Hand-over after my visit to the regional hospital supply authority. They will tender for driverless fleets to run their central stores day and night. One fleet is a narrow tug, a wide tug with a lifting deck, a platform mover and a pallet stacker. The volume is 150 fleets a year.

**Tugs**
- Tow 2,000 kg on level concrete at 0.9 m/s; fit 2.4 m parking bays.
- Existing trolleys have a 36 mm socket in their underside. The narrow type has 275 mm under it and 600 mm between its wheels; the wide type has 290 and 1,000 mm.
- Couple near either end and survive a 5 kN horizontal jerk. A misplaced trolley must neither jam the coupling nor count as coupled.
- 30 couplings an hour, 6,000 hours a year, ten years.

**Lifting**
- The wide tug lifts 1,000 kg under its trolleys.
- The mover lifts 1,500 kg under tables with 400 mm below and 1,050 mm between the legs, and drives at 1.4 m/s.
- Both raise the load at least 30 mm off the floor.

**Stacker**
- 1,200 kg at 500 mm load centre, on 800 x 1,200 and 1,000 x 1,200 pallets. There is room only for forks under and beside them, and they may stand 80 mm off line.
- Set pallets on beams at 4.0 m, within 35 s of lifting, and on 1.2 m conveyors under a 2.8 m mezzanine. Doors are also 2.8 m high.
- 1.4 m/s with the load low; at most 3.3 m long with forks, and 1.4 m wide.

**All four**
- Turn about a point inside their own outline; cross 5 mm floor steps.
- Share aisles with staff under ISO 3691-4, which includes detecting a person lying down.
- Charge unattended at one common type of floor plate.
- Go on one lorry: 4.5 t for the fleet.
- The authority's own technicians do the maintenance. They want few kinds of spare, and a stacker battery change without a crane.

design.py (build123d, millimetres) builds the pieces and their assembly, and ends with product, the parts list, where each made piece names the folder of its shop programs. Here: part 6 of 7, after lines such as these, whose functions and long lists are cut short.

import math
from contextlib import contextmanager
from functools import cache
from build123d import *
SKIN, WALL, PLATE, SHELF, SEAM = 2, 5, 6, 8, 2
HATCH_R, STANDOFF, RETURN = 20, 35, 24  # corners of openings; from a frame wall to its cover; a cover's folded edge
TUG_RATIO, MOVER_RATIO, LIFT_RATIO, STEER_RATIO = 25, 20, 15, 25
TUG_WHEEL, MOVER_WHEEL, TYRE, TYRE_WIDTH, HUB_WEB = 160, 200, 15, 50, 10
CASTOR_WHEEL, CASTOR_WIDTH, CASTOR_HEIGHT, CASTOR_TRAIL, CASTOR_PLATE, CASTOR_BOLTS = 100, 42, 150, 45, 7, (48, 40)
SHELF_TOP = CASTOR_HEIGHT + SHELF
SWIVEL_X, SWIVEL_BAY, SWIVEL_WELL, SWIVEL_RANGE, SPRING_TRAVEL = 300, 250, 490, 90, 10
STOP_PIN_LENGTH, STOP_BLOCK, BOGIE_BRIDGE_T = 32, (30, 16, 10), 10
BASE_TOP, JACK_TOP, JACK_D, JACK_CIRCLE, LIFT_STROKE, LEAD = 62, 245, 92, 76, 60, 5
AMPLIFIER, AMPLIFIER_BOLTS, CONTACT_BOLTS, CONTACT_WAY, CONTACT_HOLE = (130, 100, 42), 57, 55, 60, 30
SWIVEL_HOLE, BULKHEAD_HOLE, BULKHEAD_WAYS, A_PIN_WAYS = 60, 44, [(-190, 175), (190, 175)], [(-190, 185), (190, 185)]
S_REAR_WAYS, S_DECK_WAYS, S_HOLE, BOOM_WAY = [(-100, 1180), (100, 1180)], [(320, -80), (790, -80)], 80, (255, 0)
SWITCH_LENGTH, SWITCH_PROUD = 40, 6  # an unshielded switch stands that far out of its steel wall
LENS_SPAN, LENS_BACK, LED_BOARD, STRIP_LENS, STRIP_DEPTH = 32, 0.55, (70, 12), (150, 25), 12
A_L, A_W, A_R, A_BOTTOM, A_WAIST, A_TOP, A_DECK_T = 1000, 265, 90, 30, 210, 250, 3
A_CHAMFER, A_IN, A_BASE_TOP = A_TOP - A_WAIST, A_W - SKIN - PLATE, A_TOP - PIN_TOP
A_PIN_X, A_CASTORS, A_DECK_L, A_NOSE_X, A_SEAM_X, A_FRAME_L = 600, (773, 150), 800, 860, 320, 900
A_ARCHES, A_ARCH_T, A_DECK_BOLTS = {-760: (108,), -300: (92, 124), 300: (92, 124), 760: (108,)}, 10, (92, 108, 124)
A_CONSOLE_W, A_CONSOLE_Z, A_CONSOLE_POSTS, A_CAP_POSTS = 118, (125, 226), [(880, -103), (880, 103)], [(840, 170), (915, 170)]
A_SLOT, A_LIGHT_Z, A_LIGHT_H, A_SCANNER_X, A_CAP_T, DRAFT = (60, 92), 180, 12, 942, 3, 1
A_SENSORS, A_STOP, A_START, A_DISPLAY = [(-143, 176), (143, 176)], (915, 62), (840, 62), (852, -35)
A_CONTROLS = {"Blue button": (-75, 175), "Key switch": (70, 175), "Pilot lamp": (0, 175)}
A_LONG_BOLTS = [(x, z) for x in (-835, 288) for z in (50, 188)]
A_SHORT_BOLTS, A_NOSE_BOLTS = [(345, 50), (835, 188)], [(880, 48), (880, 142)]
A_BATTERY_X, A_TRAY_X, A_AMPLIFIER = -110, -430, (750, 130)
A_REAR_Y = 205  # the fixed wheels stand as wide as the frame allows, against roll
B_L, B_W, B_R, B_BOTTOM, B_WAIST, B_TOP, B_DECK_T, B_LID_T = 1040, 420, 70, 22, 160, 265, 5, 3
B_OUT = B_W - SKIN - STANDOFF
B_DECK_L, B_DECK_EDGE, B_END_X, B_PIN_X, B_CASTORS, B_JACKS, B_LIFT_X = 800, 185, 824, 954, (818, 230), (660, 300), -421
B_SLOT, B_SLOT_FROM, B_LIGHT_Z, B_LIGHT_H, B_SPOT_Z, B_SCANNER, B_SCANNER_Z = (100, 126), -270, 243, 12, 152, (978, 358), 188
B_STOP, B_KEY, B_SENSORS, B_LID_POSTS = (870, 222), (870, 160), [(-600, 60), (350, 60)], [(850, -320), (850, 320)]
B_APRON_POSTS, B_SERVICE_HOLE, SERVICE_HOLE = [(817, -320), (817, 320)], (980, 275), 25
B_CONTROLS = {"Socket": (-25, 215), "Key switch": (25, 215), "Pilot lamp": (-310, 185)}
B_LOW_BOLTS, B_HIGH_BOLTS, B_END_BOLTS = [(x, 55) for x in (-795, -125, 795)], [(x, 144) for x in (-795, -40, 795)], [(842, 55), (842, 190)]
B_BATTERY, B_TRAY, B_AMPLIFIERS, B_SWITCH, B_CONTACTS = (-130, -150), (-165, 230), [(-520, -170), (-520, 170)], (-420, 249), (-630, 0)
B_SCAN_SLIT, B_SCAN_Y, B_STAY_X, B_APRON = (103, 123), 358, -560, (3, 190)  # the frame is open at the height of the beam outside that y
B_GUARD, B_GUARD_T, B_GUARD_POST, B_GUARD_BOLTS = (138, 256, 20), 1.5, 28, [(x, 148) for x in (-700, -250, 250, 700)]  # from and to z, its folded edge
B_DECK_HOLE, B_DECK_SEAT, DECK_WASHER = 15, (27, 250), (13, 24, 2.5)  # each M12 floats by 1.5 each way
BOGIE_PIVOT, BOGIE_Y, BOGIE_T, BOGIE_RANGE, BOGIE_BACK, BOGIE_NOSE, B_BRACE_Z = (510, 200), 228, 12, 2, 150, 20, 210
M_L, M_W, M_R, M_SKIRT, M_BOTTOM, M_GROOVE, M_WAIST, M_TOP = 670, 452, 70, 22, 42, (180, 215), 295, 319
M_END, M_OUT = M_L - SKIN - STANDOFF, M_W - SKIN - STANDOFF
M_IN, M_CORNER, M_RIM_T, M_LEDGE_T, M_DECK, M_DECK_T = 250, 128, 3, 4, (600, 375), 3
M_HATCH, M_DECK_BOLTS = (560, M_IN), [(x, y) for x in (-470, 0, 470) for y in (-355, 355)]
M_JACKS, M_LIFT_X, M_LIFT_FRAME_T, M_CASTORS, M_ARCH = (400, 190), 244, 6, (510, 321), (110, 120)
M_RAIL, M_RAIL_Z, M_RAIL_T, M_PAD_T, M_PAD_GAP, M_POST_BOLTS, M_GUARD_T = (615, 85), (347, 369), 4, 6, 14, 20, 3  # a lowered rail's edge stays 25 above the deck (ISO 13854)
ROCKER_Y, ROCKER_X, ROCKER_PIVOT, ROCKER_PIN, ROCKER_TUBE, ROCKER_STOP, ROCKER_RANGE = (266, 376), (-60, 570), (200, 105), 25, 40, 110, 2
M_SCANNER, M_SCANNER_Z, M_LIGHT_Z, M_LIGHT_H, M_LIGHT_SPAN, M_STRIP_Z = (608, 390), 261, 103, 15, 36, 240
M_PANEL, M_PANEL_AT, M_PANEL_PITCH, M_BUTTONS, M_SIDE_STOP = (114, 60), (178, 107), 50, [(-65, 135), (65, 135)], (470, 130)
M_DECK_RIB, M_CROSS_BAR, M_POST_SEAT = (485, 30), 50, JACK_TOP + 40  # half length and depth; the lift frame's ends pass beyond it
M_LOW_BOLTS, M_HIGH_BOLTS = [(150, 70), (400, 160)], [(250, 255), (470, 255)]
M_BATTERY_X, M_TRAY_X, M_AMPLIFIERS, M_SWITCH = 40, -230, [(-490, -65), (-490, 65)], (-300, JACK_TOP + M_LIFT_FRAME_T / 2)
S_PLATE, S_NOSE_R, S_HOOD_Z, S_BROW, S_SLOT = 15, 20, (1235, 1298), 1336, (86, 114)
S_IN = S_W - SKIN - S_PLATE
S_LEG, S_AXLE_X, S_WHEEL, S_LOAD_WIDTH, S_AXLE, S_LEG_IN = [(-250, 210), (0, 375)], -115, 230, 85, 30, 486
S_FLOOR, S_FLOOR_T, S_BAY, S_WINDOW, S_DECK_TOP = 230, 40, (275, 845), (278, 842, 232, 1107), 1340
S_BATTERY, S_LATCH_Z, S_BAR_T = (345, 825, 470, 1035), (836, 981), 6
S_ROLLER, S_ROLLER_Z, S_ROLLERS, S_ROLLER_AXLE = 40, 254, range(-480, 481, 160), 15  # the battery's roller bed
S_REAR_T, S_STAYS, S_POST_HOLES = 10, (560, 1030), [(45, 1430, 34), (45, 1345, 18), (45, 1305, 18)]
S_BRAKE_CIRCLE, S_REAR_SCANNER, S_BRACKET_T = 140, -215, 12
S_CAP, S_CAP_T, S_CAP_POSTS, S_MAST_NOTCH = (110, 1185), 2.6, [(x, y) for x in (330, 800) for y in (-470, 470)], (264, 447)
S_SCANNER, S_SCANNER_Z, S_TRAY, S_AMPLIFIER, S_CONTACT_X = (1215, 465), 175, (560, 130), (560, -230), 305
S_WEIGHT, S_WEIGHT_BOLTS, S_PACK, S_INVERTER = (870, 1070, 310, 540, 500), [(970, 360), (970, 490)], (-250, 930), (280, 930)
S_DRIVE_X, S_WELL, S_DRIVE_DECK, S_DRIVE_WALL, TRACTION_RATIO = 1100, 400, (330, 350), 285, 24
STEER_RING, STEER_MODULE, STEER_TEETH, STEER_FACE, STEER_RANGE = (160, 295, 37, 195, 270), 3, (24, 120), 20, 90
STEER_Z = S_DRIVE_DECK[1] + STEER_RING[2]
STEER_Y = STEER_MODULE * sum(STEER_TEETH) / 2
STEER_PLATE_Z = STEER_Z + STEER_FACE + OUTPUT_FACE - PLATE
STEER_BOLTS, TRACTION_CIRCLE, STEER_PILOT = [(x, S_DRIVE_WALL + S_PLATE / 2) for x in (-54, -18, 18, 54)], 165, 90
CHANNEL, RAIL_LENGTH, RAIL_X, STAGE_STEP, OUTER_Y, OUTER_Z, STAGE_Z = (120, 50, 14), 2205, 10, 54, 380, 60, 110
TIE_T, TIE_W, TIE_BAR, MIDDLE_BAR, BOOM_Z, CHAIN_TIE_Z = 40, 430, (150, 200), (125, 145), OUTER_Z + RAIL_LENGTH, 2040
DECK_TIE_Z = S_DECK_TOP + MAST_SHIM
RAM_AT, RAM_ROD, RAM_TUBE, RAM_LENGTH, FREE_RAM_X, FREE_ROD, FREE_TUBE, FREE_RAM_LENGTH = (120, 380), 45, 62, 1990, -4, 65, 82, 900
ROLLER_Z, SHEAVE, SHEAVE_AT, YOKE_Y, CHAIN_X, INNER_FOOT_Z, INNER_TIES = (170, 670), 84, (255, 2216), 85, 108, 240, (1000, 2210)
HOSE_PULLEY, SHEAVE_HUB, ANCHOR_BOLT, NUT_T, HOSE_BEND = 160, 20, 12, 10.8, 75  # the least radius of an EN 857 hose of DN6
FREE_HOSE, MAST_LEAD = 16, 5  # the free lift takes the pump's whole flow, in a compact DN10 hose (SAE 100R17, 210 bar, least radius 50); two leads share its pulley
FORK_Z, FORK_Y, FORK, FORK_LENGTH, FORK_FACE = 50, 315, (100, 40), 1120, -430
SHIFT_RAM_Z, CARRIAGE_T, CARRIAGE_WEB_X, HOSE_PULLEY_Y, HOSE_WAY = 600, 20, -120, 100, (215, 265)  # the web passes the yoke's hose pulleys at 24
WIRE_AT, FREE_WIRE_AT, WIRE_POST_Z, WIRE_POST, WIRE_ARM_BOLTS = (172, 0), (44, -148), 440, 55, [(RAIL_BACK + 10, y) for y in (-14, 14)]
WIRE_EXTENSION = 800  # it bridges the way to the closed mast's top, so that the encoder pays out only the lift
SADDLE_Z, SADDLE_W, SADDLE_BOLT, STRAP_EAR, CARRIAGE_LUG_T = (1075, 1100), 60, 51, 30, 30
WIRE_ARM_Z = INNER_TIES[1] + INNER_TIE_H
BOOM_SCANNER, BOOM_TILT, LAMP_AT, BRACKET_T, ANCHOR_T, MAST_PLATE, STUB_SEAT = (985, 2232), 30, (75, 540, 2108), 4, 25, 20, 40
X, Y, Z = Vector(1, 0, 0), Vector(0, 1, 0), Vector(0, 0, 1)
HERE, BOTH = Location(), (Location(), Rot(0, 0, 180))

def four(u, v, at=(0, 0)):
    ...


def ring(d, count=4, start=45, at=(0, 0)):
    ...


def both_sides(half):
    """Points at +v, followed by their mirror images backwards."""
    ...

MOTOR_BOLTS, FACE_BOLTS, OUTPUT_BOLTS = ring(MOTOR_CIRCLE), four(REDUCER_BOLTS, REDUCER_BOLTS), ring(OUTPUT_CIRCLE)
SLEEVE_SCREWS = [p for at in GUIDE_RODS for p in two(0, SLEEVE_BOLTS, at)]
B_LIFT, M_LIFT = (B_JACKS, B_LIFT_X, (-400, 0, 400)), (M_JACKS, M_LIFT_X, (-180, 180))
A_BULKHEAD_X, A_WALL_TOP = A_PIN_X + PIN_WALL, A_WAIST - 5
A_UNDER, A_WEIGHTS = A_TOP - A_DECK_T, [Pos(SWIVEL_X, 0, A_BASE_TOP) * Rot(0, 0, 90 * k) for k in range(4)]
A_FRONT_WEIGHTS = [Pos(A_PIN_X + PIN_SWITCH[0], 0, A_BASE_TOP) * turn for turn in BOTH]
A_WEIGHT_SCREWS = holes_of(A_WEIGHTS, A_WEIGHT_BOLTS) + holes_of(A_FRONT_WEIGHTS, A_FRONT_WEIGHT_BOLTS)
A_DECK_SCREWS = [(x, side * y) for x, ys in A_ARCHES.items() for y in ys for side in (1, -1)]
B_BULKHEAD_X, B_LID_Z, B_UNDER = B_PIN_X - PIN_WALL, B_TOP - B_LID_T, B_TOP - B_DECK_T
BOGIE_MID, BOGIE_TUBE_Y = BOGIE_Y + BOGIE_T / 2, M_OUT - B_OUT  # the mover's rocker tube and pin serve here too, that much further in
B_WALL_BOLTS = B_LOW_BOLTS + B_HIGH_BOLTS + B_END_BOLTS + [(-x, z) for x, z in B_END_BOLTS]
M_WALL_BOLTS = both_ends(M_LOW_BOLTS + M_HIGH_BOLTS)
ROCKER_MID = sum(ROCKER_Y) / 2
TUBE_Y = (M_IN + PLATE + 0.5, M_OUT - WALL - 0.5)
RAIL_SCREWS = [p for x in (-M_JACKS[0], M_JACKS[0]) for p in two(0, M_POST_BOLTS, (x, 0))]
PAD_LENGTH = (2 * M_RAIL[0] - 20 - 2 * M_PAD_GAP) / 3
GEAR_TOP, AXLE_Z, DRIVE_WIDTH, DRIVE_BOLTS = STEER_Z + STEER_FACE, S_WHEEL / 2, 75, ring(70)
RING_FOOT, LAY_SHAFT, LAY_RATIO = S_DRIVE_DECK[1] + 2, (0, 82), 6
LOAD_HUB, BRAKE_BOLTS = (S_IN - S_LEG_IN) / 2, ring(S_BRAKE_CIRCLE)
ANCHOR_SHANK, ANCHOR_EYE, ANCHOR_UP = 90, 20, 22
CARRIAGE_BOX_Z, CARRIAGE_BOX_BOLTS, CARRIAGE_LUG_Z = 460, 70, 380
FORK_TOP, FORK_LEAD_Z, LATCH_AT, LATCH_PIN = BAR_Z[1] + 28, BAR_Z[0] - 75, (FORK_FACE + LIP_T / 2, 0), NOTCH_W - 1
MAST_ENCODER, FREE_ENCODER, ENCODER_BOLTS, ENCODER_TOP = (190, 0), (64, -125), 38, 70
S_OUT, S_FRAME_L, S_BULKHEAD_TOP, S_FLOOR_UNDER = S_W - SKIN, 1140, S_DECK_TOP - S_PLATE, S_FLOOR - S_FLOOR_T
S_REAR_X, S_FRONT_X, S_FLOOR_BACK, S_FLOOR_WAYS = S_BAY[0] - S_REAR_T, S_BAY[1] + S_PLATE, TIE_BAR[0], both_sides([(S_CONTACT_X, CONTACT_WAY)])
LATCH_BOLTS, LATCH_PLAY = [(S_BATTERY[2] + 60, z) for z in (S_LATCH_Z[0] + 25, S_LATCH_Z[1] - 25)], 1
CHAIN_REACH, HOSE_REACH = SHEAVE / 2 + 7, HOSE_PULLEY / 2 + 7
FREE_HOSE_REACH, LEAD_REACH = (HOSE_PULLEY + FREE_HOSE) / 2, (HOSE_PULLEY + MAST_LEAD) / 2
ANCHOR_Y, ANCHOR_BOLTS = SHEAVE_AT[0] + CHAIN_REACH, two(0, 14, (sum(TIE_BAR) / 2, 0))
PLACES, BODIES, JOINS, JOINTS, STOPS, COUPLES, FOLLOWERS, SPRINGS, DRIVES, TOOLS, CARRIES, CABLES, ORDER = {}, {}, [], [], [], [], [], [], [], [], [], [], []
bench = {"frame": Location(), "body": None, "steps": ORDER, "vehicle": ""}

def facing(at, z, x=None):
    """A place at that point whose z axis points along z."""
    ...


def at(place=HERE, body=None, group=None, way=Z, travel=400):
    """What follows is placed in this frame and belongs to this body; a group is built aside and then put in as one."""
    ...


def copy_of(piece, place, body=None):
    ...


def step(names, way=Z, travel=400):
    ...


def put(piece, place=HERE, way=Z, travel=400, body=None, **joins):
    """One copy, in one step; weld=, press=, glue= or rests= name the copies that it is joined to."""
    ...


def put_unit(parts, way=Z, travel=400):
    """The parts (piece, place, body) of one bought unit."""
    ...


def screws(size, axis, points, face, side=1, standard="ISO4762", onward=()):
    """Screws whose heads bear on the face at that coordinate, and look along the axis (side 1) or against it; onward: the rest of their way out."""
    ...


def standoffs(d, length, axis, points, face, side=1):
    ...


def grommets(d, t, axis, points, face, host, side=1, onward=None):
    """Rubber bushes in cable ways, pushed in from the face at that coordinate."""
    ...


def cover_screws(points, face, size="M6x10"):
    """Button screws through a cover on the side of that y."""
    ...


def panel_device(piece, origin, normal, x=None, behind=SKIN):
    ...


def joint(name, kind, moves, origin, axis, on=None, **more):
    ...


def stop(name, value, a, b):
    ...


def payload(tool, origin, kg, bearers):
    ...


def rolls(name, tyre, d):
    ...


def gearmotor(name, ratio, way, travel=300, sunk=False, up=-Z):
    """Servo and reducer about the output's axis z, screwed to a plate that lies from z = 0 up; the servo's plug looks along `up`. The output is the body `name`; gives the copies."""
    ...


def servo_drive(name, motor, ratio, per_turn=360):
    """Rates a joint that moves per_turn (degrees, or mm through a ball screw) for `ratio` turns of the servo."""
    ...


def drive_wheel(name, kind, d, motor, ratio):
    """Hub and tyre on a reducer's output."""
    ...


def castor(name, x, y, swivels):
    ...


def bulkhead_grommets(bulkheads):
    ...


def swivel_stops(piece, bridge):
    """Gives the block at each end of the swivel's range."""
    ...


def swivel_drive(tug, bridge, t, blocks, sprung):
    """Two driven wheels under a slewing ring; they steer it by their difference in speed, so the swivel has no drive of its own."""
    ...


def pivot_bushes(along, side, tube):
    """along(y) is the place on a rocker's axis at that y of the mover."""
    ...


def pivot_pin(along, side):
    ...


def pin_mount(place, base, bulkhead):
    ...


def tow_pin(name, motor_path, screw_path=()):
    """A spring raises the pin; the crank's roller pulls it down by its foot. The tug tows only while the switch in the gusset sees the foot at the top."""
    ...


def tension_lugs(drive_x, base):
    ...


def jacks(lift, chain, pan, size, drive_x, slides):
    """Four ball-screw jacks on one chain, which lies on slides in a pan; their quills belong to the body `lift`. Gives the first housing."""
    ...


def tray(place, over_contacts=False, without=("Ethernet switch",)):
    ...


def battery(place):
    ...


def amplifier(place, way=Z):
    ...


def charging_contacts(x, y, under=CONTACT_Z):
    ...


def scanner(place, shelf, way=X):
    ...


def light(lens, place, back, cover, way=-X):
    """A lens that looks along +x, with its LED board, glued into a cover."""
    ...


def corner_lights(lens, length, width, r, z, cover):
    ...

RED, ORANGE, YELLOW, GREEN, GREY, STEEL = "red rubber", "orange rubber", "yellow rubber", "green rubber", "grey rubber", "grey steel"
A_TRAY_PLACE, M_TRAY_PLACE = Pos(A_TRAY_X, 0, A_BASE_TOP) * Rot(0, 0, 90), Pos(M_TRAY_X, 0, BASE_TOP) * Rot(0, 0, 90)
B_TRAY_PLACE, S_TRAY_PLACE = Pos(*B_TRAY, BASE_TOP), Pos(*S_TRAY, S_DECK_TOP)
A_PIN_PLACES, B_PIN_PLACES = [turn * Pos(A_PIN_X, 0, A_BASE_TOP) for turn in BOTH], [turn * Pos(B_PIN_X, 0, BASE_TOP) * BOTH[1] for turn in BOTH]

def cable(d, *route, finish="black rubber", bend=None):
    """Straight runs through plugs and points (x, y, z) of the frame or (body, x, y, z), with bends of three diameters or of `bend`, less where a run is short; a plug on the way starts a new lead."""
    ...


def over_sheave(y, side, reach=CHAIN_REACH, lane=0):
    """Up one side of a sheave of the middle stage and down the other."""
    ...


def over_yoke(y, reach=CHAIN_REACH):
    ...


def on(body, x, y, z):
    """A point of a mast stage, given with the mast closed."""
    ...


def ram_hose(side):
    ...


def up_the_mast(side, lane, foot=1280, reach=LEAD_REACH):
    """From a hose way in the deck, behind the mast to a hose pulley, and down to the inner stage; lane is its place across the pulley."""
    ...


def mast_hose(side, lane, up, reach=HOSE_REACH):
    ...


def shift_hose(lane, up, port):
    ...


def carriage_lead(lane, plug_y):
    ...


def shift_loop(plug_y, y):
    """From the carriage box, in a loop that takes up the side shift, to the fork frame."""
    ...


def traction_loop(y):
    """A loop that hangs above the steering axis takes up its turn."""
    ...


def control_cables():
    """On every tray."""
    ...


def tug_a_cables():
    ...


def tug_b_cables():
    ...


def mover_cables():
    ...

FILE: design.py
def stacker_cables():
    eye = ANCHOR_UP + ANCHOR_EYE + 3
    for side in (1, -1):
        y = side * YOKE_Y
        cable(14, (CHAIN_X, side * ANCHOR_Y, CHAIN_TIE_Z + eye), *over_sheave(side * SHEAVE_AT[0], side),
              on("inner stage", CHAIN_X, side * (SHEAVE_AT[0] - CHAIN_REACH), INNER_FOOT_Z + eye), finish=STEEL)
        cable(14, on("inner stage", FREE_RAM_X + CHAIN_REACH, y, INNER_TIES[0] + ANCHOR_T + eye), *over_yoke(y),
              on("free lift", FREE_RAM_X - CHAIN_REACH, y, CARRIAGE_LUG_Z + CARRIAGE_LUG_T + eye), finish=STEEL)
    # Both draw wires end beyond the chains, on the inner stage and on the carriage, so they read where the forks are and not where the rams are
    hook = on("inner stage", *WIRE_AT, WIRE_ARM_Z - WIRE_EXTENSION)
    cable(1.5, (*WIRE_AT, DECK_TIE_Z + TIE_T + ENCODER_TOP), hook, finish=STEEL)
    cable(1.5, hook, on("inner stage", *WIRE_AT, WIRE_ARM_Z), finish=STEEL)  # the encoder's extension wire, with M4 ends
    cable(1.5, on("inner stage", *FREE_WIRE_AT, INNER_FOOT_Z + ENCODER_TOP), on("free lift", *FREE_WIRE_AT, WIRE_POST_Z - 5), finish=STEEL)
    with at(S_TRAY_PLACE):
        control_cables()
    cable(15, "Truck battery", (395, -375, 1130), (295, -375, 1130), (295, -65, 1130), (295, -65, 1555), (295, 370, 1555), (640, 370, 1555), "Main fuse", (640, 310, 1560), (640, 220, 1560),
          (530, 220, 1560), (530, 370, 1560), "Main contactor 2", (530, 310, 1560), (420, 310, 1560), (420, 370, 1560), "Main contactor", (420, 310, 1555), (420, 130, 1555),
          (1070, 130, 1555), (1070, 220, 1555), (1070, 220, 1030), "Inverter", finish=RED)
    cable(15, "Truck battery", (430, -375, 1315), (430, -55, 1315), (805, -55, 1315), (805, -55, 1555), (805, 370, 1555), (715, 370, 1555), "Minus stud", (715, 310, 1465), (880, 310, 1465),
          (880, 310, 1160), (880, 405, 1160), (880, 405, 1030), (1065, 405, 1030), (1065, 260, 1030), "Inverter")
    cable(4, "Key switch 2", (755, -540, 1430), (755, -540, 1345), (755, -110, 1345), (785, -110, 1345), (785, -110, 1305), (460, -110, 1305), (460, -375, 1305), "Truck battery")
    cable(4, "Safety controller", (430, 220, 1485), (460, 220, 1485), (460, 310, 1485), "Main contactor", finish=YELLOW)
    cable(4, "Safety controller", (440, 220, 1450), (440, 280, 1450), (570, 280, 1450), (570, 280, 1485), (570, 310, 1485), "Main contactor 2", finish=YELLOW)
    cable(8, "Main contactor", (460, 372, 1490), (460, 430, 1490), (797, 430, 1490), (797, 372, 1490), "Branch fuses", finish=RED)
    cable(8, "Branch fuses", (797, 308, 1450), (797, 0, 1450), (745, 0, 1450), (745, -325, 1450), (515, -325, 1450), (515, -270, 1450), "Amplifier", finish=RED)
    cable(8, "Main fuse", (662, 308, 1435), (662, 255, 1435), (822, 255, 1435), (822, 308, 1435), "Branch fuses", finish=RED)
    cable(8, "Charging contacts", (310, 90, 35), (310, 90, 170), (310, 495, 170), (260, 495, 170), (260, 495, 1360), (822, 495, 1360), (822, 495, 1435), (822, 372, 1435), "Branch fuses", finish=RED)
    cable(8, "Charging contacts", (300, 90, 35), (300, 90, 180), (300, 505, 180), (250, 505, 180), (250, 505, 1360), (740, 505, 1360), (740, 400, 1360), (740, 400, 1460), (740, 310, 1460),
          "Minus stud")
    cable(4, "Main fuse", (660, 370, 1455), (660, 150, 1455), (505, 150, 1455), "Converter", finish=RED)
    cable(4, "Minus stud", (740, 370, 1420), (740, 215, 1420), (525, 215, 1420), (525, 215, 1465), (525, 150, 1465), "Converter")
    cable(4, "Inverter", (1000, 300, 1030), (1000, 300, 1090), (875, 300, 1090), (875, 260, 1360), (380, 260, 1360), (380, 260, 1440), (380, 220, 1440), "Motion monitor", finish=YELLOW)
    cable(18, "Inverter", (1035, 340, 1030), (1035, 340, 1140), (880, 340, 1140), (880, -250, 1140), (880, -250, 1395), (970, -250, 1395), "Power pack", finish=ORANGE)
    cable(7, "Inverter", (990, 220, 830), (990, -170, 830), (990, -170, 930), (1165, -170, 930), (1165, -250, 930), "Power pack")
    cable(16, "Inverter", (1140, 260, 830), (1140, -15, 830), *traction_loop(-15), finish=ORANGE)
    cable(7, "Inverter", (1140, 300, 830), (1140, 300, 900), *traction_loop(15), finish=GREY)
    cable(9, "Amplifier", (605, -270, 1430), (605, -330, 1430), (605, -330, 1355), (880, -330, 1355), (880, -330, 1055), (880, 155, 1055), (880, 155, 600), (880, 215, 600), (980, 215, 600),
          "Servo case", finish=ORANGE)
    cable(14, "Power pack", (910, 100, 955), (910, 100, 1160), (495, 100, 1160), *ram_hose(1), bend=HOSE_BEND)
    cable(14, "Power pack", (960, 15, 955), (960, 15, 1160), (960, -100, 1160), (495, -100, 1160), *ram_hose(-1), bend=HOSE_BEND)
    cable(FREE_HOSE, "Power pack", (1010, 55, 955), (1010, 55, 1180), (1010, -100, 1180), *mast_hose(-1, -4.4, 0, FREE_HOSE_REACH), on("inner stage", FREE_RAM_X, -170, INNER_FOOT_Z + 100), "Free lift barrel",
          bend=HOSE_BEND)
    cable(12, "Power pack", (910, -50, 905), (910, -50, 1180), (910, 100, 1180), *shift_hose(6.2, 0, 150), finish=GREY, bend=HOSE_BEND)
    cable(12, "Power pack", (960, 100, 905), (960, 100, 1195), (495, 100, 1195), *shift_hose(-6.2, 16, -60), finish=GREY, bend=HOSE_BEND)
    cable(4, "Safety controller", (450, 220, 1440), (450, 220, 1565), (450, -250, 1565), (515, -250, 1565), "Amplifier", (605, -250, 1410), (635, -250, 1410), (635, -250, 1360),
          (865, -250, 1360), (865, 310, 1360), (865, 310, 1090), (960, 310, 1090), (960, 310, 830), (995, 310, 830), (995, 340, 830), "Inverter", finish=YELLOW)
    cable(5, "Safety controller", (465, 220, 1440), (465, 250, 1440), (465, 250, 1345), (275, 250, 1345), (275, 465, 1345), (245, 465, 1345), (245, 465, 235), (-45, 465, 235),
          (-45, 465, 115), "Load wheel brake", finish=YELLOW)
    cable(5, "Safety controller", (405, 150, 1440), (275, 150, 1440), (275, -465, 1440), (245, -465, 1440), (245, -465, 235), (-45, -465, 235), (-45, -465, 115), "Load wheel brake 2",
          finish=YELLOW)
    cable(4, "Safety controller", (420, 150, 1465), (270, 150, 1465), (270, 470, 1465), (200, 470, 1465), (200, 470, 1435), "Stop button", (200, 525, 1425), (200, 525, 1360),
          (755, 525, 1360), (755, 525, 1440), "Key switch", (755, 540, 1430), (755, 540, 1395), (755, 570, 1395), (1005, 570, 1395), (1005, 525, 1395), (1005, 525, 1445), "Stop button 2",
          (1005, 540, 1435), (1005, 540, 1565), (1005, -525, 1565), (1005, -525, 1435), "Stop button 4", (1005, -540, 1445), (1005, -540, 1475), (1005, -575, 1475), (200, -575, 1475),
          (200, -525, 1475), (200, -525, 1425), "Stop button 3", finish=YELLOW)
    cable(5, "Safety controller", (430, 150, 1475), (665, 150, 1475), (665, 150, 1350), (865, 150, 1350), (865, 150, 505), (865, 405, 505), (1090, 405, 505), (1090, 405, 235),
          (1150, 405, 235), (1150, 405, 145), (1165, 405, 145), "Scanner", finish=YELLOW)
    cable(5, "Safety controller", (440, 150, 1445), (660, 150, 1445), (660, 150, 1350), (660, -400, 1350), (880, -400, 1350), (880, -400, 505), (1090, -400, 505), (1090, -400, 235),
          (1155, -400, 235), (1155, -400, 145), (1155, -415, 145), "Scanner 2", finish=YELLOW)
    cable(5, "Safety controller", (450, 150, 1440), (450, 120, 1440), (450, 120, 1350), (290, 120, 1350), (290, -75, 1350), (290, -75, 1160), (245, -75, 1160), (245, -75, 275),
          (135, -75, 275), (135, -75, 180), (-125, -75, 180), (-125, -75, 150), (-125, 5, 150), "Scanner 3", finish=YELLOW)
    cable(5, "Safety controller", (465, 150, 1440), (465, 150, 1570), (465, 550, 1570), (105, 550, 1570), (105, 415, 1570), (160, 415, 1570), (160, 370, 1570), (160, 370, 2215),
          (160, -5, 2215), (330, -5, 2215), (330, -5, 2245), (905, -5, 2245), "Scanner 4", finish=YELLOW)
    cable(5, "Computer", (500, 45, 1435), (470, 45, 1435), (470, -230, 1435), (515, -230, 1435), "Amplifier", (605, -230, 1415), (605, -175, 1415), (605, -175, 1355), (865, -175, 1355),
          (865, 280, 1355), (865, 280, 1095), (985, 280, 1095), (985, 280, 930), "Inverter", finish=GREY)
    cable(5, "Computer", (475, 45, 1430), (475, -5, 1430), (475, -5, 1360), (1240, -5, 1360), (1240, -5, 1395), "Touch display", (1240, 5, 1395), (1240, 5, 1405), (1240, 40, 1405),
          (700, 40, 1405), "Distribution board", finish=GREY)
    cable(8, "Minus stud", (730, 340, 1480), (730, -210, 1480), (515, -210, 1480), "Amplifier")
    cable(5, "Distribution board", (620, 100, 1470), (560, 100, 1470), (560, 220, 1470), "Ethernet switch", finish=GREY)
    cable(5, "Ethernet switch", (575, 220, 1465), (575, 140, 1465), (450, 140, 1465), (450, 45, 1465), "Computer", finish=GREEN)
    cable(4, "Computer", (425, 47, 1480), (300, 47, 1480), (300, 462, 1480), (300, 462, 1370), (160, 462, 1370), (160, 462, 1324), (160, 386, 1324), (160, 386, 2200), (160, 14, 2200),
          (250, 8, 2200), (250, 8, 2400), (355, 0, 2400), "Antenna")
    cable(5, "Ethernet switch", (590, 220, 1440), (590, 415, 1440), (590, 415, 1345), (880, 415, 1345), (880, 415, 505), (1090, 415, 505), (1090, 415, 240), (1135, 415, 240),
          (1135, 415, 145), (1155, 415, 145), "Scanner", finish=GREEN)
    cable(5, "Ethernet switch", (610, 220, 1445), (670, 220, 1445), (670, 220, 1350), (865, 220, 1350), (865, -390, 1350), (865, -390, 505), (1090, -390, 505), (1090, -390, 235),
          (1165, -390, 235), (1165, -390, 145), (1165, -405, 145), "Scanner 2", finish=GREEN)
    cable(5, "Ethernet switch", (625, 220, 1470), (625, 135, 1470), (625, 135, 1350), (625, -80, 1350), (290, -80, 1350), (290, -80, 1155), (245, -80, 1155), (245, -80, 275),
          (135, -80, 275), (135, -80, 180), (-120, -80, 180), (-120, -80, 150), (-120, -5, 150), "Scanner 3", finish=GREEN)
    cable(5, "Ethernet switch", (640, 220, 1440), (640, 250, 1440), (640, 250, 1360), (485, 250, 1360), (485, 455, 1360), (160, 455, 1360), (160, 455, 1330), (160, 375, 1330),
          (160, 375, 2210), (160, 5, 2210), (330, 5, 2210), (330, 5, 2245), (905, 5, 2245), "Scanner 4", finish=GREEN)
    cable(5, "Ethernet switch", (560, 150, 1440), (560, 120, 1440), (560, 120, 1360), (870, 120, 1360), (870, 545, 1360), (870, 545, 485), (955, 545, 485), "Round camera 2", finish=GREEN)
    cable(5, "Ethernet switch", (575, 150, 1450), (655, 150, 1450), (655, 150, 1350), (655, -545, 1350), (880, -545, 1350), (880, -545, 475), (955, -545, 475), "Round camera 3",
          finish=GREEN)
    cable(5, "Ethernet switch", (590, 150, 1440), (590, 120, 1440), (590, 120, 1355), (865, 120, 1355), (865, 120, 370), (865, 180, 370), (1285, 180, 370), (1285, -65, 370),
          (1285, -65, 485), "Round camera 4", finish=GREEN)
    cable(5, "Ethernet switch", (610, 150, 1440), (610, 115, 1440), (610, 115, 1360), (870, 115, 1360), (870, 115, 520), (870, 180, 520), (1285, 180, 520), (1285, 180, 485), (1285, 65, 485),
          "Round camera 5", finish=GREEN)
    cable(MAST_LEAD, "Ethernet switch", (625, 150, 1565), (625, -455, 1565), (215, -455, 1565), (215, -455, 1160), (215, -315, 1160), *up_the_mast(-1, 9.8), *carriage_lead(-4, -55), finish=GREEN,
          bend=HOSE_BEND)
    cable(MAST_LEAD, "Motion monitor", (388, 220, 1555), (330, 220, 1555), (330, -110, 1555), (330, -110, 1160), (215, -110, 1160), (215, -285, 1160), *up_the_mast(-1, 4.7),
          on("inner stage", FREE_ENCODER[0] + 10, FREE_ENCODER[1], 385), "Height encoder", *carriage_lead(4, -40), finish=YELLOW, bend=HOSE_BEND)
    cable(4, "Motion monitor", (397, 220, 1430), (397, 255, 1430), (280, 255, 1430), (280, 458, 1430), (236, 458, 1430), (236, 458, 1310), (222, 215, 1310), (222, 215, 1412),
          (236, 0, 1412), (236, 0, 1500), (200, 0, 1500), "Height encoder 2", finish=YELLOW)
    for k, (x, z) in enumerate(((371, 955), (380, 905))):
        cable(4, "Motion monitor", (x, 150, 1430), (x - 25, 125, 1430), (x - 25, 125, 1350), (x + 20, -425 - 6 * k, 1350), (890, -425 - 6 * k, 1350), (890, -425 - 6 * k, z), (960, -425 - 6 * k, z),
              f"Pressure sensor {k + 1}", finish=YELLOW)
    cable(4, "Motion monitor", (388, 150, 1430), (388, -150, 1430), (605, -150, 1430), (605, -210, 1430), "Amplifier", finish=YELLOW)
    cable(4, *shift_loop(-20, -30), on("side shift", -330, -FORK_Y, FORK_LEAD_Z), "Fork 2")
    cable(5, *shift_loop(0, -10), on("side shift", -330, -33, 300), "Round camera", finish=GREEN)
    cable(4, *shift_loop(20, 10), on("side shift", -330, 47, 300), "Sensor")
    cable(4, *shift_loop(40, 30), on("side shift", -330, FORK_Y, FORK_LEAD_Z), "Fork")
    cable(4, "Carriage box", on("free lift", -210, 0, CARRIAGE_BOX_Z), on("free lift", -210, -90, SHIFT_RAM_Z), "Shift barrel")
    cable(4, "IO module", (485, 220, 1440), (485, 220, 1565), (485, 550, 1565), (105, 550, 1565), (105, 415, 1565), (75, 415, 1565), (75, 415, 2035), (75, 445, 2035), (75, 445, 2135),
          (75, 515, 2135), (75, 515, 2185), (75, 545, 2185), "Amber lamp 2", (75, 535, 2170), (45, 535, 2170), (45, 420, 2170), (45, 420, 2205), (155, 420, 2205), (155, -445, 2205),
          (45, -445, 2205), (45, -535, 2205), (75, -535, 2205), "Amber lamp 3", (75, -545, 2170), (45, -545, 2170), (45, -415, 2170), (45, -415, 2220), (210, -415, 2220), (210, 5, 2220),
          (270, 5, 2220), (270, 5, 2290), (1025, 5, 2290), "Amber lamp", (1020, -5, 2292), (1020, -60, 2292), (848, -60, 2292), (848, -60, 2325), "LED board 2", "LED board")
    cable(5, "IO module", (490, 220, 1440), (490, 415, 1440), (415, 415, 1440), (415, 415, 1470), (415, 560, 1470), "LED board 3", (360, 545, 1470), (635, 545, 1470), "LED board 4",
          (580, 520, 1470), (795, 520, 1470), (795, 520, 1440), "Green button", (795, 520, 1430), (795, 520, 1400), (835, 520, 1400), (835, 520, 1440), "Pilot lamp", (835, 515, 1430),
          (835, 515, 1400), (885, 515, 1400), (885, 515, 1440), "Blue button", (885, 535, 1430), (1215, 535, 1430), (1215, 490, 1430), (1215, 490, 1380), "LED board 7", finish=GREY)
    cable(5, "IO module", (475, 150, 1440), (475, 150, 1570), (475, -545, 1570), (415, -545, 1570), (415, -545, 1470), "LED board 5", (360, -540, 1470), (635, -540, 1470), "LED board 6",
          (580, -520, 1470), (795, -520, 1470), (795, -520, 1430), "Green button 2", (795, -500, 1440), (795, -500, 1400), (835, -500, 1400), (835, -500, 1430), "Pilot lamp 2",
          (835, -520, 1440), (835, -520, 1470), (885, -520, 1470), (885, -520, 1430), "Blue button 2", (885, -535, 1440), (1220, -535, 1440), (1220, -455, 1440), (1220, -455, 1350),
          (1250, -455, 1350), "LED board 8", finish=GREY)


def build_tug_a():
    with at(group="tug A frame"):
        base = put("Tug A base")
        pin_walls = [put("Tug A pin bulkhead", turn, weld=base) for turn in BOTH]
        bays = [put("Tug A swivel bulkhead", Pos(SWIVEL_X, 0) * turn, weld=base) for turn in BOTH]
        for place, pin_wall in zip(A_PIN_PLACES, pin_walls):
            pin_mount(place, base, pin_wall)
        walls = [put("Tug A wall", turn, weld=[base, *pin_walls, *bays]) for turn in BOTH]
        bridge = put("Swivel bridge", Pos(SWIVEL_X, 0), weld=bays)
        blocks = swivel_stops("Swivel stop", bridge)
        for turn, pin_wall in zip(BOTH, pin_walls):
            put("Tug A shelf", turn, weld=[pin_wall, *walls])
        for x in A_ARCHES:
            put("Tug A arch", Pos(x, 0), weld=walls)
    for turn, place, pin_wall, end in zip(BOTH, A_PIN_PLACES, pin_walls, ("front", "rear")):
        with at(turn):
            grommets(BULKHEAD_HOLE, PLATE, "x", A_PIN_WAYS, A_BULKHEAD_X, pin_wall, -1, Z * 200)
        with at(place):
            tow_pin(f"tug A {end} pin", [X * 40, -Z * 250])
    for side, name in ((1, "left"), (-1, "right")):
        castor(f"tug A {name} castor", A_CASTORS[0], side * A_CASTORS[1], True)
        castor(f"tug A {name} rear wheel", -A_CASTORS[0], side * A_REAR_Y, False)
    for place in A_WEIGHTS:
        with at(place):
            put("Tug A weight", way=[(X + Y) * -110, -Z * 200])
    for place in A_FRONT_WEIGHTS:
        put("Tug A front weight", place, travel=220)
    screws("M10x20", "z", A_WEIGHT_SCREWS, A_BASE_TOP - PLATE, -1)
    bulkhead_grommets(bays)
    with at(Pos(SWIVEL_X, 0)):
        swivel_drive("tug A", bridge, SHELF, blocks, True)
    charging_contacts(A_TRAY_X, 0)
    tray(A_TRAY_PLACE, True)
    battery(Pos(A_BATTERY_X, 0, A_BASE_TOP))
    amplifier(Pos(*A_AMPLIFIER, SHELF_TOP), X)
    for turn in BOTH:
        with at(turn):
            scanner(Pos(A_SCANNER_X, 0, CASTOR_HEIGHT), SHELF)
            for piece, bolts in (("Tug A long cover", A_LONG_BOLTS), ("Tug A short cover", A_SHORT_BOLTS)):
                put(piece, way=-Y, travel=50)
                cover_screws(bolts, -A_W, "M6x8")
            with at(group="tug A nose", way=X, travel=200):
                nose = put("Tug A nose")
                bumper = put("Tug A bumper", way=-Z, travel=50, weld=nose)
                put("Tug A sill", way=-X, travel=150, weld=bumper)
                corner_lights("Tug A lens", A_L, A_W, A_R, A_LIGHT_Z, nose)
                for y, z in A_SENSORS:
                    panel_device("Sensor", (A_L, y, z), X)
            for side in (1, -1):
                cover_screws(A_NOSE_BOLTS, side * A_W, "M6x8")
            standoffs(6, A_CONSOLE_Z[1] - SKIN - SHELF_TOP, "z", A_CONSOLE_POSTS, SHELF_TOP)
            with at(group="console", way=X, travel=250):
                put("Tug A console")
                for piece, (y, z) in A_CONTROLS.items():
                    panel_device(piece, (A_L - 1, y, z), X)
                panel_device("Stop button", (*A_STOP, A_CONSOLE_Z[1]), Z)
                panel_device("Green button", (*A_START, A_CONSOLE_Z[1]), Z)
                panel_device("Small display", (*A_DISPLAY, A_CONSOLE_Z[1]), Z, X)
            screws("M6x10", "z", A_CONSOLE_POSTS, A_CONSOLE_Z[1], 1, "ISO7380")
            standoffs(5, A_WAIST - SHELF_TOP, "z", both_sides(A_CAP_POSTS), SHELF_TOP)
            for piece in ("Tug A left cap", "Tug A right cap"):
                put(piece, travel=120)
            screws("M5x12", "z", both_sides(A_CAP_POSTS), A_WAIST + A_CAP_T)
    put("Tug A deck", travel=100)
    screws("M5x10", "z", A_DECK_SCREWS, A_TOP, 1, "ISO7380")
    tug_a_cables()


def bogie(wall):
    """Tug B's swivel drive and front castors share one lever, so that grip rises with the load."""
    body, (x, z) = "tug B bogie", BOGIE_PIVOT
    along = {side: lambda y, side=side: facing((x, side * (y - BOGIE_TUBE_Y), z), Y * side) for side in (1, -1)}
    with at(group="bogie", way=[X * -82, Z * 250], body=body):
        bridge = put("Bogie bridge", Pos(SWIVEL_X, 0))
        blocks = swivel_stops("Bogie swivel stop", bridge)
        arms = [put("Bogie arm", Pos(0, side * BOGIE_MID), Y * side, 50, weld=bridge) for side in along]
        put("Bogie shelf", way=-Z, travel=50, weld=arms)
        tubes = [put("Rocker tube", along[side](TUBE_Y[0]), Y * side, 200, weld=arm) for side, arm in zip(along, arms)]
        for side, tube in zip(along, tubes):
            pivot_bushes(along[side], side, tube)
    for side in along:
        pivot_pin(along[side], side)
    with at(body=body):
        for side, name in ((1, "left"), (-1, "right")):
            castor(f"tug B {name} castor", B_CASTORS[0], side * B_CASTORS[1], True)
        with at(Pos(SWIVEL_X, 0)):
            swivel_drive("tug B", bridge, BOGIE_BRIDGE_T, blocks, False)
    joint(body, "hinge", body, (x, 0, z), Y, range=[-BOGIE_RANGE, BOGIE_RANGE])
    for sign in (1, -1):
        stop(body, sign * BOGIE_RANGE, arms[0], wall)


def build_tug_b():
    with at(group="tug B frame"):
        base = put("Tug B base")
        pin_walls = [put("Tug B pin bulkhead", turn, weld=base) for turn in BOTH]
        bays = [put("Tug B swivel bulkhead", Pos(SWIVEL_X, 0) * turn, weld=base) for turn in BOTH]
        for place, pin_wall in zip(B_PIN_PLACES, pin_walls):
            pin_mount(place, base, pin_wall)
        for side in (1, -1):
            put("Bogie lug", Pos(0, side * (M_IN - BOGIE_TUBE_Y + PLATE / 2)), weld=[base, bays[0]])
        stays = [put("Tug B stay", Pos(B_STAY_X, 0) * turn, weld=base) for turn in BOTH[::-1]]
        tension_lugs(B_LIFT_X, base)
        walls = [put("Tug B wall", turn, weld=[base, *pin_walls, *bays, stay]) for turn, stay in zip(BOTH, stays)]
        put("Tug B brace", weld=[pin_walls[0], *walls])
        put("Tug B shelf", BOTH[1], weld=[pin_walls[1], *walls])
        for turn, pin_wall in zip(BOTH, pin_walls):
            put("Tug B scanner shelf", turn, weld=pin_wall)
    for place, end, path in zip(B_PIN_PLACES, ("front", "rear"), ([X * 120, Z * 250], [X * 40, Z * 250])):
        with at(place):
            tow_pin(f"tug B {end} pin", path, path if end == "front" else ())
    bulkhead_grommets(bays)
    bogie(pin_walls[0])
    for side, name in ((1, "left"), (-1, "right")):
        castor(f"tug B {name} rear wheel", -B_CASTORS[0], side * B_CASTORS[1], False)
    charging_contacts(*B_CONTACTS, BASE_TOP - PLATE)
    grommets(CONTACT_HOLE, PLATE, "z", [(B_CONTACTS[0], B_CONTACTS[1] + CONTACT_WAY)], BASE_TOP, base)
    housing = jacks("tug B deck", "Tug B chain", "Tug B chain pan", *B_LIFT)
    put("Limit switch", facing((B_SWITCH[0], -B_OUT, B_SWITCH[1]), -Y), -Y, 50)
    tray(B_TRAY_PLACE)
    battery(Pos(*B_BATTERY, BASE_TOP))
    for p in B_AMPLIFIERS:
        amplifier(Pos(*p, BASE_TOP))
    for turn in BOTH:
        with at(turn):
            standoffs(5, STANDOFF, "y", B_WALL_BOLTS, -B_OUT, -1)
            standoffs(5, B_GUARD_POST, "y", B_GUARD_BOLTS, -B_OUT, -1)
            put("Tug B guard", way=-Y, travel=60)
            cover_screws(B_GUARD_BOLTS, -B_OUT - B_GUARD_POST - B_GUARD_T, "M5x10")
    for turn, shelf in zip(BOTH, (B_BRACE_Z + SHELF, SHELF_TOP)):
        with at(turn):
            with at(group="tug B low cover", way=-Y, travel=60):
                put("Tug B low cover")
                for x, z in B_SENSORS:
                    panel_device("Sensor", (x, -B_W, z), -Y)
            put("Tug B high cover", way=-Y, travel=60)
            cover_screws(B_LOW_BOLTS + B_HIGH_BOLTS, -B_W, "M5x10")
            with at(group="tug B end cover", way=X, travel=260):
                cover = put("Tug B end cover")
                corner_lights("Tug B lens", B_L, B_W, B_R, B_LIGHT_Z, cover)
                for piece, (y, z) in B_CONTROLS.items():
                    panel_device(piece, (B_L, y, z), X)
                for side in (1, -1):
                    panel_device("Stop button", (B_STOP[0], side * B_W, B_STOP[1]), Y * side)
                panel_device("Key switch", (B_KEY[0], B_W, B_KEY[1]), Y)
                with at(Pos(B_L - B_R, B_R - B_W, B_SPOT_Z) * Rot(0, 0, -45)):
                    panel_device("Spot lamp", (B_R, 0, 0), X, Y, B_R - math.sqrt((B_R - SKIN) ** 2 - 15.1 ** 2))
            for side in (1, -1):
                cover_screws(B_END_BOLTS, side * B_W, "M5x10")
            scanner(Pos(*B_SCANNER, B_SCANNER_Z) * Rot(0, 0, 45), WALL, -Z)
            standoffs(6, B_LID_Z - shelf, "z", B_LID_POSTS, shelf)
            standoffs(4, B_LID_Z - shelf, "z", B_APRON_POSTS, shelf)
            put("Tug B apron", travel=120)
            screws("M4x10", "z", B_APRON_POSTS, B_TOP, 1, "ISO7380")
            lid = put("Tug B lid", travel=120)
            screws("M6x10", "z", B_LID_POSTS, B_TOP, 1, "ISO7380")
            put("Service cap", Pos(*B_SERVICE_HOLE, B_TOP), travel=10, press=lid)
    with at(body="tug B deck"):
        with at(group="tug B deck", travel=120):
            deck = put("Tug B deck")
            bars = [put("Tug B deck bar", turn, -Z, 100, weld=deck) for turn in BOTH]
            for turn in BOTH:
                put("Tug B deck end", turn, -Z, 100, weld=deck)
        step([copy_of("Deck washer", Pos(*p, B_DECK_SEAT[1])) for p in four(*B_JACKS)], Z, 30)
        screws("M12x30", "z", four(*B_JACKS), B_DECK_SEAT[1] + DECK_WASHER[2])
    stop("tug B deck", 0, bars[0], housing)
    payload(deck, (0, 0, B_TOP), 1000, bars)
    tug_b_cables()


def rocker(side, ribs):
    """A drive wheel and a front castor on one lever, so that grip rises with the load."""
    name = "mover left" if side > 0 else "mover right"
    body, wheel, (x, z) = name + " rocker", name + " wheel", ROCKER_PIVOT
    along = lambda y: facing((x, side * y, z), Y * side)
    with at(group="rocker", way=-Z, body=body):
        web = put("Rocker web", Pos(0, side * ROCKER_MID))
        cheeks = [put(piece, Pos(0, side * y), -Z, 150, weld=web) for piece, y in (("Rocker inner cheek", ROCKER_Y[0] - PLATE / 2), ("Rocker outer cheek", ROCKER_Y[1] + PLATE / 2))]
        pivot_bushes(along, side, put("Rocker tube", along(TUBE_Y[0]), Y * side, 200, weld=cheeks))
        castor(name + " front castor", M_CASTORS[0], side * M_CASTORS[1], True)
        with at(facing((0, side * ROCKER_Y[1], MOVER_WHEEL / 2), Y * side, -X)):
            motor = gearmotor(wheel, MOVER_RATIO, -Z, 150, up=Y * side)
        joint(wheel, "hinge", wheel, (0, side * ROCKER_Y[1], MOVER_WHEEL / 2), Y)
    pivot_pin(along, side)
    with at(facing((0, side * ROCKER_Y[1], MOVER_WHEEL / 2), Y * side, -X)):
        drive_wheel(wheel, "Mover", MOVER_WHEEL, motor, MOVER_RATIO)
    joint(body, "hinge", body, (x, side * ROCKER_MID, z), Y, range=[-ROCKER_RANGE, ROCKER_RANGE])
    for sign, rib in zip((1, -1), ribs):
        stop(body, sign * ROCKER_RANGE, web, rib)

def build_mover():
    with at(group="mover frame"):
        base = put("Mover base")
        inner = [put("Mover inner wall", Pos(0, y), weld=base) for y in (0, -2 * M_IN - PLATE)]
        ends = [put("Mover end wall", turn, weld=[base, *inner]) for turn in BOTH]
        sides, ribs = [], {}
        tension_lugs(M_LIFT_X, base)
        for side, wall in zip((1, -1), inner):
            ribs[side] = [put("Mover rib", Pos(x, 0) * BOTH[side < 0], weld=wall) for x in (ROCKER_PIVOT[0] - ROCKER_STOP + PLATE / 2, ROCKER_PIVOT[0] + ROCKER_STOP - PLATE / 2, -ROCKER_PIVOT[0])]
            shelf = put("Mover castor shelf", HERE if side > 0 else Pos(0, 0, CASTOR_HEIGHT + SHELF_TOP) * Rot(180, 0, 0), Y * side, 200, weld=wall)
            sides.append(put("Mover side wall", Pos(0, 0 if side > 0 else WALL - 2 * M_OUT), Y * side, 100, weld=[*ribs[side], shelf]))
        wings = []
        for turn, end, (left, right) in zip(BOTH, ends, (sides, sides[::-1])):
            with at(turn):
                put("Mover sill", way=-Z, weld=[end, *sides])
                put("Mover ledge", way=X, travel=600, weld=[end, *sides])
                put("Mover brow", way=X, travel=100, weld=end)
                for side, wall in ((1, left), (-1, right)):
                    wings.append(put("Mover wing", Pos(M_END - M_CORNER / 2, side * (M_OUT - M_CORNER / 2)) * Rot(0, 0, side * 45 - 90), weld=[end, wall]))
                put("Mover scanner shelf", weld=wings[-2])
        put("Mover top frame", weld=[*ends, *sides, *inner])
    for side, name in ((1, "left"), (-1, "right")):
        rocker(side, ribs[side])
        castor(f"mover {name} rear castor", -M_CASTORS[0], side * M_CASTORS[1], True)
    charging_contacts(M_TRAY_X, 0, BASE_TOP - PLATE)
    with at(facing((M_SWITCH[0], M_IN + PLATE, M_SWITCH[1]), Y), group="lift switch", way=Y, travel=50):
        put("Limit switch", Pos(0, 0, SWITCH_LENGTH - PLATE - SWITCH_PROUD))
        put("Switch nut", HERE, -Z, 20)
    housing = jacks("mover rails", "Mover chain", "Mover chain pan", *M_LIFT)
    tray(M_TRAY_PLACE, True)
    battery(Pos(M_BATTERY_X, 0, BASE_TOP))
    for p in M_AMPLIFIERS:
        amplifier(Pos(*p, BASE_TOP))
    for turn, sill in zip(BOTH, ("Mover sill-1", "Mover sill-2")):
        with at(turn):
            scanner(Pos(*M_SCANNER, M_SCANNER_Z) * Rot(0, 0, 45), WALL)
            put("Mover skirt", way=-Z, travel=50, glue=sill)
            standoffs(5, STANDOFF, "y", M_WALL_BOLTS, M_OUT)
    for turn in BOTH:
        with at(turn):
            with at(group="mover low cover", way=X, travel=600):
                cover = put("Mover low cover")
                for side in (1, -1):
                    put("Mover switch plate", facing((M_L - SKIN, side * M_PANEL_AT[0], M_PANEL_AT[1]), X, Y), -X, 30, weld=cover)
                for side, pieces in ((-1, ("Socket", "Socket")), (1, ("Key switch", "Stop button"))):
                    for piece, y in zip(pieces, (-M_PANEL_PITCH / 2, M_PANEL_PITCH / 2)):
                        panel_device(piece, (M_L - SKIN, side * M_PANEL_AT[0] + y, M_PANEL_AT[1]), X)
                for y, z in M_BUTTONS:
                    panel_device("Blue button", (M_L, y, z), X)
                panel_device("Key switch", (M_SIDE_STOP[0], -M_W, M_SIDE_STOP[1]), -Y)
                corner_lights("Mover lens", M_L, M_W, M_R, M_LIGHT_Z, cover)
            with at(group="mover high cover", way=X, travel=700):
                light("Strip lens", Pos(M_L - SKIN, 0, M_STRIP_Z), -STRIP_DEPTH, put("Mover high cover"))
            for side in (1, -1):
                cover_screws(M_LOW_BOLTS + M_HIGH_BOLTS, side * M_W, "M5x10")
    with at(body="mover rails"):
        frame = put("Mover lift frame", travel=120)
        step([copy_of("Rail post", Pos(*p)) for p in four(*M_JACKS)], Z, 120)
        screws("M12x60", "z", four(*M_JACKS), M_POST_SEAT)
    put("Mover rim", travel=100)
    with at(group="mover deck", travel=100):
        deck = put("Mover deck")
        put("Mover deck rib", way=-Z, travel=50, weld=deck)
    screws("M5x12", "z", M_DECK_BOLTS, M_TOP + M_DECK_T, 1, "ISO7380")
    rails = []
    for side in (1, -1):
        with at(Pos(0, side * M_JACKS[1])):
            put("Rail guard", travel=100, glue=deck)
            with at(body="mover rails"):
                with at(group="rail", travel=150):
                    rails.append(put("Rail"))
                    rib = put("Rail rib", HERE, -Z, 60, weld=rails[-1])
                    put("Rail rib", BOTH[1], -Z, 130, weld=[rails[-1], rib])
                screws("M8x16", "z", RAIL_SCREWS, M_RAIL_Z[1], 1, "ISO7380")
                for place in (BOTH[1] * Pos(PAD_LENGTH + M_PAD_GAP, 0), HERE, Pos(PAD_LENGTH + M_PAD_GAP, 0)):
                    put("Rail pad", place, Z, 30, glue=rails[-1])
    stop("mover rails", 0, frame, housing)
    payload(rails[0], (0, 0, M_RAIL_Z[1] + M_PAD_T), 1500, rails)
    mover_cables()


def other_side(side, y):
    """Moves a flat piece that is drawn about y on the left over to that side."""
    return Pos(0, (side - 1) * y)


def flipped(side, z):
    """Turns a piece that is drawn on the left over to the right, about the level z."""
    return HERE if side > 0 else Pos(0, 0, 2 * z) * Rot(180, 0, 0)


def stacker_chassis():
    with at(group="chassis"):
        floor = put("Stacker floor")
        put("Rear scanner arm", way=-Z, weld=floor)
        put("Collector bracket", Pos(S_CONTACT_X, 0), -Z, weld=floor)
        rear, front = (put(piece, weld=floor) for piece in ("Stacker rear bulkhead", "Stacker front bulkhead"))
        walls = [put("Stacker drive wall", other_side(side, S_DRIVE_WALL + S_PLATE / 2), weld=[floor, front]) for side in (1, -1)]
        put("Stacker drive deck", weld=[*walls, front])
        guides = [put("Battery guide", Pos(x, 0), weld=floor) for x in (S_BATTERY[0] - 2 - SHELF / 2, S_BATTERY[1] + 2 + SHELF / 2)]
        deck = put("Stacker deck", weld=[rear, front])
        for side in (1, -1):
            leg = put("Stacker leg plate", other_side(side, S_LEG_IN - S_PLATE / 2), Y * side, 200, weld=[floor, rear])
            stays = [put("Sill stay", Pos(x, 0) * BOTH[side < 0], -Z, 200, weld=floor) for x in S_STAYS]
            plate = put("Stacker side", other_side(side, S_IN + S_PLATE / 2), Y * side, 100, weld=[floor, rear, front, deck, *stays])
            put("Stacker leg cover", other_side(side, (S_LEG_IN + S_IN) / 2), -X, 300, weld=[leg, plate])
            put("Stacker scanner shelf", flipped(side, S_SCANNER_Z + PLATE / 2), -Z, 200, weld=plate)
        bumper = put("Stacker bumper", way=X, weld=["Stacker side-1", "Stacker side-2"])
        put("Stacker sill", way=-Z, travel=100, weld=bumper)
        put("Stacker back", weld=deck)
        for p in S_CAP_POSTS:
            put("Cap post", Pos(*p, S_BULKHEAD_TOP), weld=deck)
    grommets(CONTACT_HOLE, S_FLOOR_T, "z", S_FLOOR_WAYS, S_FLOOR, floor, onward=Z * 300)
    grommets(S_HOLE, S_REAR_T, "x", S_REAR_WAYS, S_REAR_X, rear, -1, X * -300)
    grommets(S_HOLE, S_PLATE, "z", S_DECK_WAYS, S_DECK_TOP, deck)
    for side, name in ((1, "stacker left load wheel"), (-1, "stacker right load wheel")):
        along = lambda y: facing((S_AXLE_X, side * y, AXLE_Z), Y * side, X)
        wheel, _ = put_unit([("Load wheel", along(S_LEG_IN + LOAD_HUB), name), ("Load wheel brake", along(S_LEG_IN + LOAD_HUB))], -Z, 250)
        screws("M8x30", "y", ring(S_BRAKE_CIRCLE, at=(S_AXLE_X, AXLE_Z)), side * (S_LEG_IN - S_PLATE), -side)
        put("Load axle", along(0), -Y * side, 150)
        put("Axle washer", along(S_OUT), Y * side, 20)
        screws("M10x20", "y", [(S_AXLE_X, AXLE_Z)], side * (S_OUT + 4), side, "ISO7380")
        rolls(joint(name, "hinge", name, (S_AXLE_X, side * (S_LEG_IN + S_IN) / 2, AXLE_Z), Y), wheel, S_WHEEL)
        put("Counterweight", other_side(side, sum(S_WEIGHT[2:4]) / 2), X, 500)
        scanner(Pos(S_SCANNER[0], side * S_SCANNER[1], S_SCANNER_Z) * Rot(0, 0, side * 45), PLATE, [X * -45, Z * -200])
    screws("M16x70", "z", both_sides(S_WEIGHT_BOLTS), S_FLOOR_UNDER, -1)
    scanner(Pos(S_REAR_SCANNER, 0, S_FLOOR_UNDER - S_BRACKET_T) * BOTH[1], S_BRACKET_T)
    return guides


def battery_bay(guides):
    """The battery stands on rollers above the window's sill, and rolls out sideways once a latch is off."""
    middle, body, latches = sum(S_BATTERY[:2]) / 2, "truck battery", {}
    for k, y in enumerate(S_ROLLERS, 1):
        place, roller = facing((middle, y, S_ROLLER_Z), X, Y), f"bed roller {k}"
        axle, _ = put_unit([("Bed roller axle", place), ("Bed roller", place, roller)], [Z * 80, Y * -1200])
        JOINS.extend([axle, guide, "rests"] for guide in guides)
        joint(roller, "hinge", roller, (middle, y, S_ROLLER_Z), X)
    cells = put("Truck battery", way=-Y, travel=1200, body=body)
    for side in (1, -1):
        latches[side] = put("Battery latch", flipped(side, sum(S_LATCH_Z) / 2), [X * 10, Y * side * 200])
        screws("M10x20", "x", [(side * y, z) for y, z in LATCH_BOLTS], S_BAY[0] + SHELF, onward=[Y * side * 200])
    joint(body, "slide", body, (middle, 0, S_ROLLER_Z + S_ROLLER / 2), Y, range=[-LATCH_PLAY, LATCH_PLAY], lifts_off=True)
    for side, latch in latches.items():
        stop(body, side * LATCH_PLAY, cells, latch)


def steered_drive():
    """The traction unit hangs in a slewing ring, which the steering servo turns through a spur pair."""
    frame, steer, wheel, lay, rotor, pinion = bench["body"], *(f"stacker {name}" for name in ("steering", "drive wheel", "lay shaft", "drive rotor", "steering pinion"))
    put_unit([("Steering outer ring", Pos(0, 0, S_DRIVE_DECK[1])), ("Steering inner ring", Pos(0, 0, S_DRIVE_DECK[1]), steer)], Z, 200)
    screws("M10x40", "z", ring(STEER_RING[4]), S_DRIVE_DECK[0], -1)
    with at(body=steer):
        with at(group="traction gear", way=-Z):
            _, shaft, middle, output = put_unit([("Traction gearbox housing", HERE), ("Traction gearbox input", HERE, rotor),
                                                 ("Traction gearbox lay shaft", Pos(*LAY_SHAFT), lay), ("Traction gearbox output", HERE, wheel)])
            with at(body=wheel):
                tyre = put("Traction wheel", facing((0, 0, AXLE_Z), Y), -Y, 100)
                screws("M10x30", "y", ring(70, at=(0, AXLE_Z)), -14, -1)
        screws("M10x35", "z", ring(STEER_RING[3]), RING_FOOT - 15, -1)
        gear = put("Steering gear", Pos(0, 0, STEER_Z), travel=200)
        screws("M10x35", "z", ring(STEER_RING[3], 4, 0), GEAR_TOP, 1, "ISO7380")
        motor = put_unit([("Traction motor case", Pos(0, 0, GEAR_TOP)), ("Traction motor rotor", Pos(0, 0, GEAR_TOP), rotor)], Z, 200)
        screws("M10x30", "z", ring(TRACTION_CIRCLE), GEAR_TOP + 12)
        joint(steer, "hinge", steer, (0, 0, STEER_Z), Z, on=frame, range=[-STEER_RANGE, STEER_RANGE])
        rolls(joint(wheel, "hinge", wheel, (0, 0, AXLE_Z), Y), tyre, S_WHEEL)
        joint(lay, "hinge", lay, (*LAY_SHAFT, 280), Z)
        joint(rotor, "hinge", rotor, (0, 0, GEAR_TOP), Z)
    COUPLES.append({"follows": lay, "drive": wheel, "ratio": LAY_RATIO, "between": [middle, output], "unit": True})
    COUPLES.append({"follows": rotor, "drive": lay, "ratio": -TRACTION_RATIO / LAY_RATIO, "between": [shaft, middle], "unit": True})
    DRIVES.append({"joint": wheel, "by": motor, "rated": round(4.5 * TRACTION_RATIO * 0.93), "peak": round(13 * TRACTION_RATIO * 0.93), "speed": 3200 * 6 / TRACTION_RATIO, "brake": True})
    with at(group="steering drive", travel=200):
        put("Steering plate")
        with at(facing((0, STEER_Y, STEER_PLATE_Z + PLATE), -Z, -X)):
            servo = gearmotor(pinion, STEER_RATIO, -Z)
        with at(Pos(0, STEER_Y, STEER_Z), body=pinion):
            driver = put("Steering pinion", way=-Z, travel=50)
            screws("M8x30", "z", OUTPUT_BOLTS, 0, -1)
    screws("M8x20", "z", STEER_BOLTS, STEER_PLATE_Z + PLATE)
    joint(pinion, "hinge", pinion, (0, STEER_Y, STEER_Z), Z)
    COUPLES.append({"follows": pinion, "drive": steer, "ratio": -STEER_TEETH[1] / STEER_TEETH[0], "between": [driver, gear]})
    servo_drive(steer, servo, STEER_RATIO * STEER_TEETH[1] / STEER_TEETH[0])


def mast_stage(y, z, ties, rollers=()):
    """Two channels that open toward each other, their ties (piece, z), and the rollers that run in the stage outside."""
    rails = [put("Mast rail", Pos(RAIL_X, -y, z))]
    first = put(ties[0][0], Pos(0, 0, ties[0][1]), X, 300, weld=rails)
    rails.append(put("Mast rail", Pos(RAIL_X, y, z) * BOTH[1], -X, 300, weld=first))
    names = [first, *(put(piece, Pos(0, 0, level), X, 300, weld=rails) for piece, level in ties[1:])]
    for side, rail in zip((-1, 1), rails):
        for level in rollers:
            put("Mast roller", facing((RAIL_X, side * y, level), Y * side), Y * side, 60, weld=rail)
    return rails, names


def chain_anchor(place, t):
    """A leaf chain's anchor bolt in a plate t thick whose top is at z = 0: the lower nut sets the chain's length, and the upper one locks it."""
    with at(place):
        with at(group="anchor bolt", travel=ANCHOR_SHANK):
            put("Anchor bolt", Pos(0, 0, ANCHOR_UP))
            put("Anchor nut", HERE, -Z, ANCHOR_SHANK)
        put("Anchor nut", Pos(0, 0, -t - NUT_T), -Z, 60)


def sheave_keeper():
    """A washer and screw on the end of a sheave's pin, at z = 0."""
    put("Axle washer", travel=20)
    screws("M10x20", "z", [(0, 0)], 4, 1, "ISO7380")
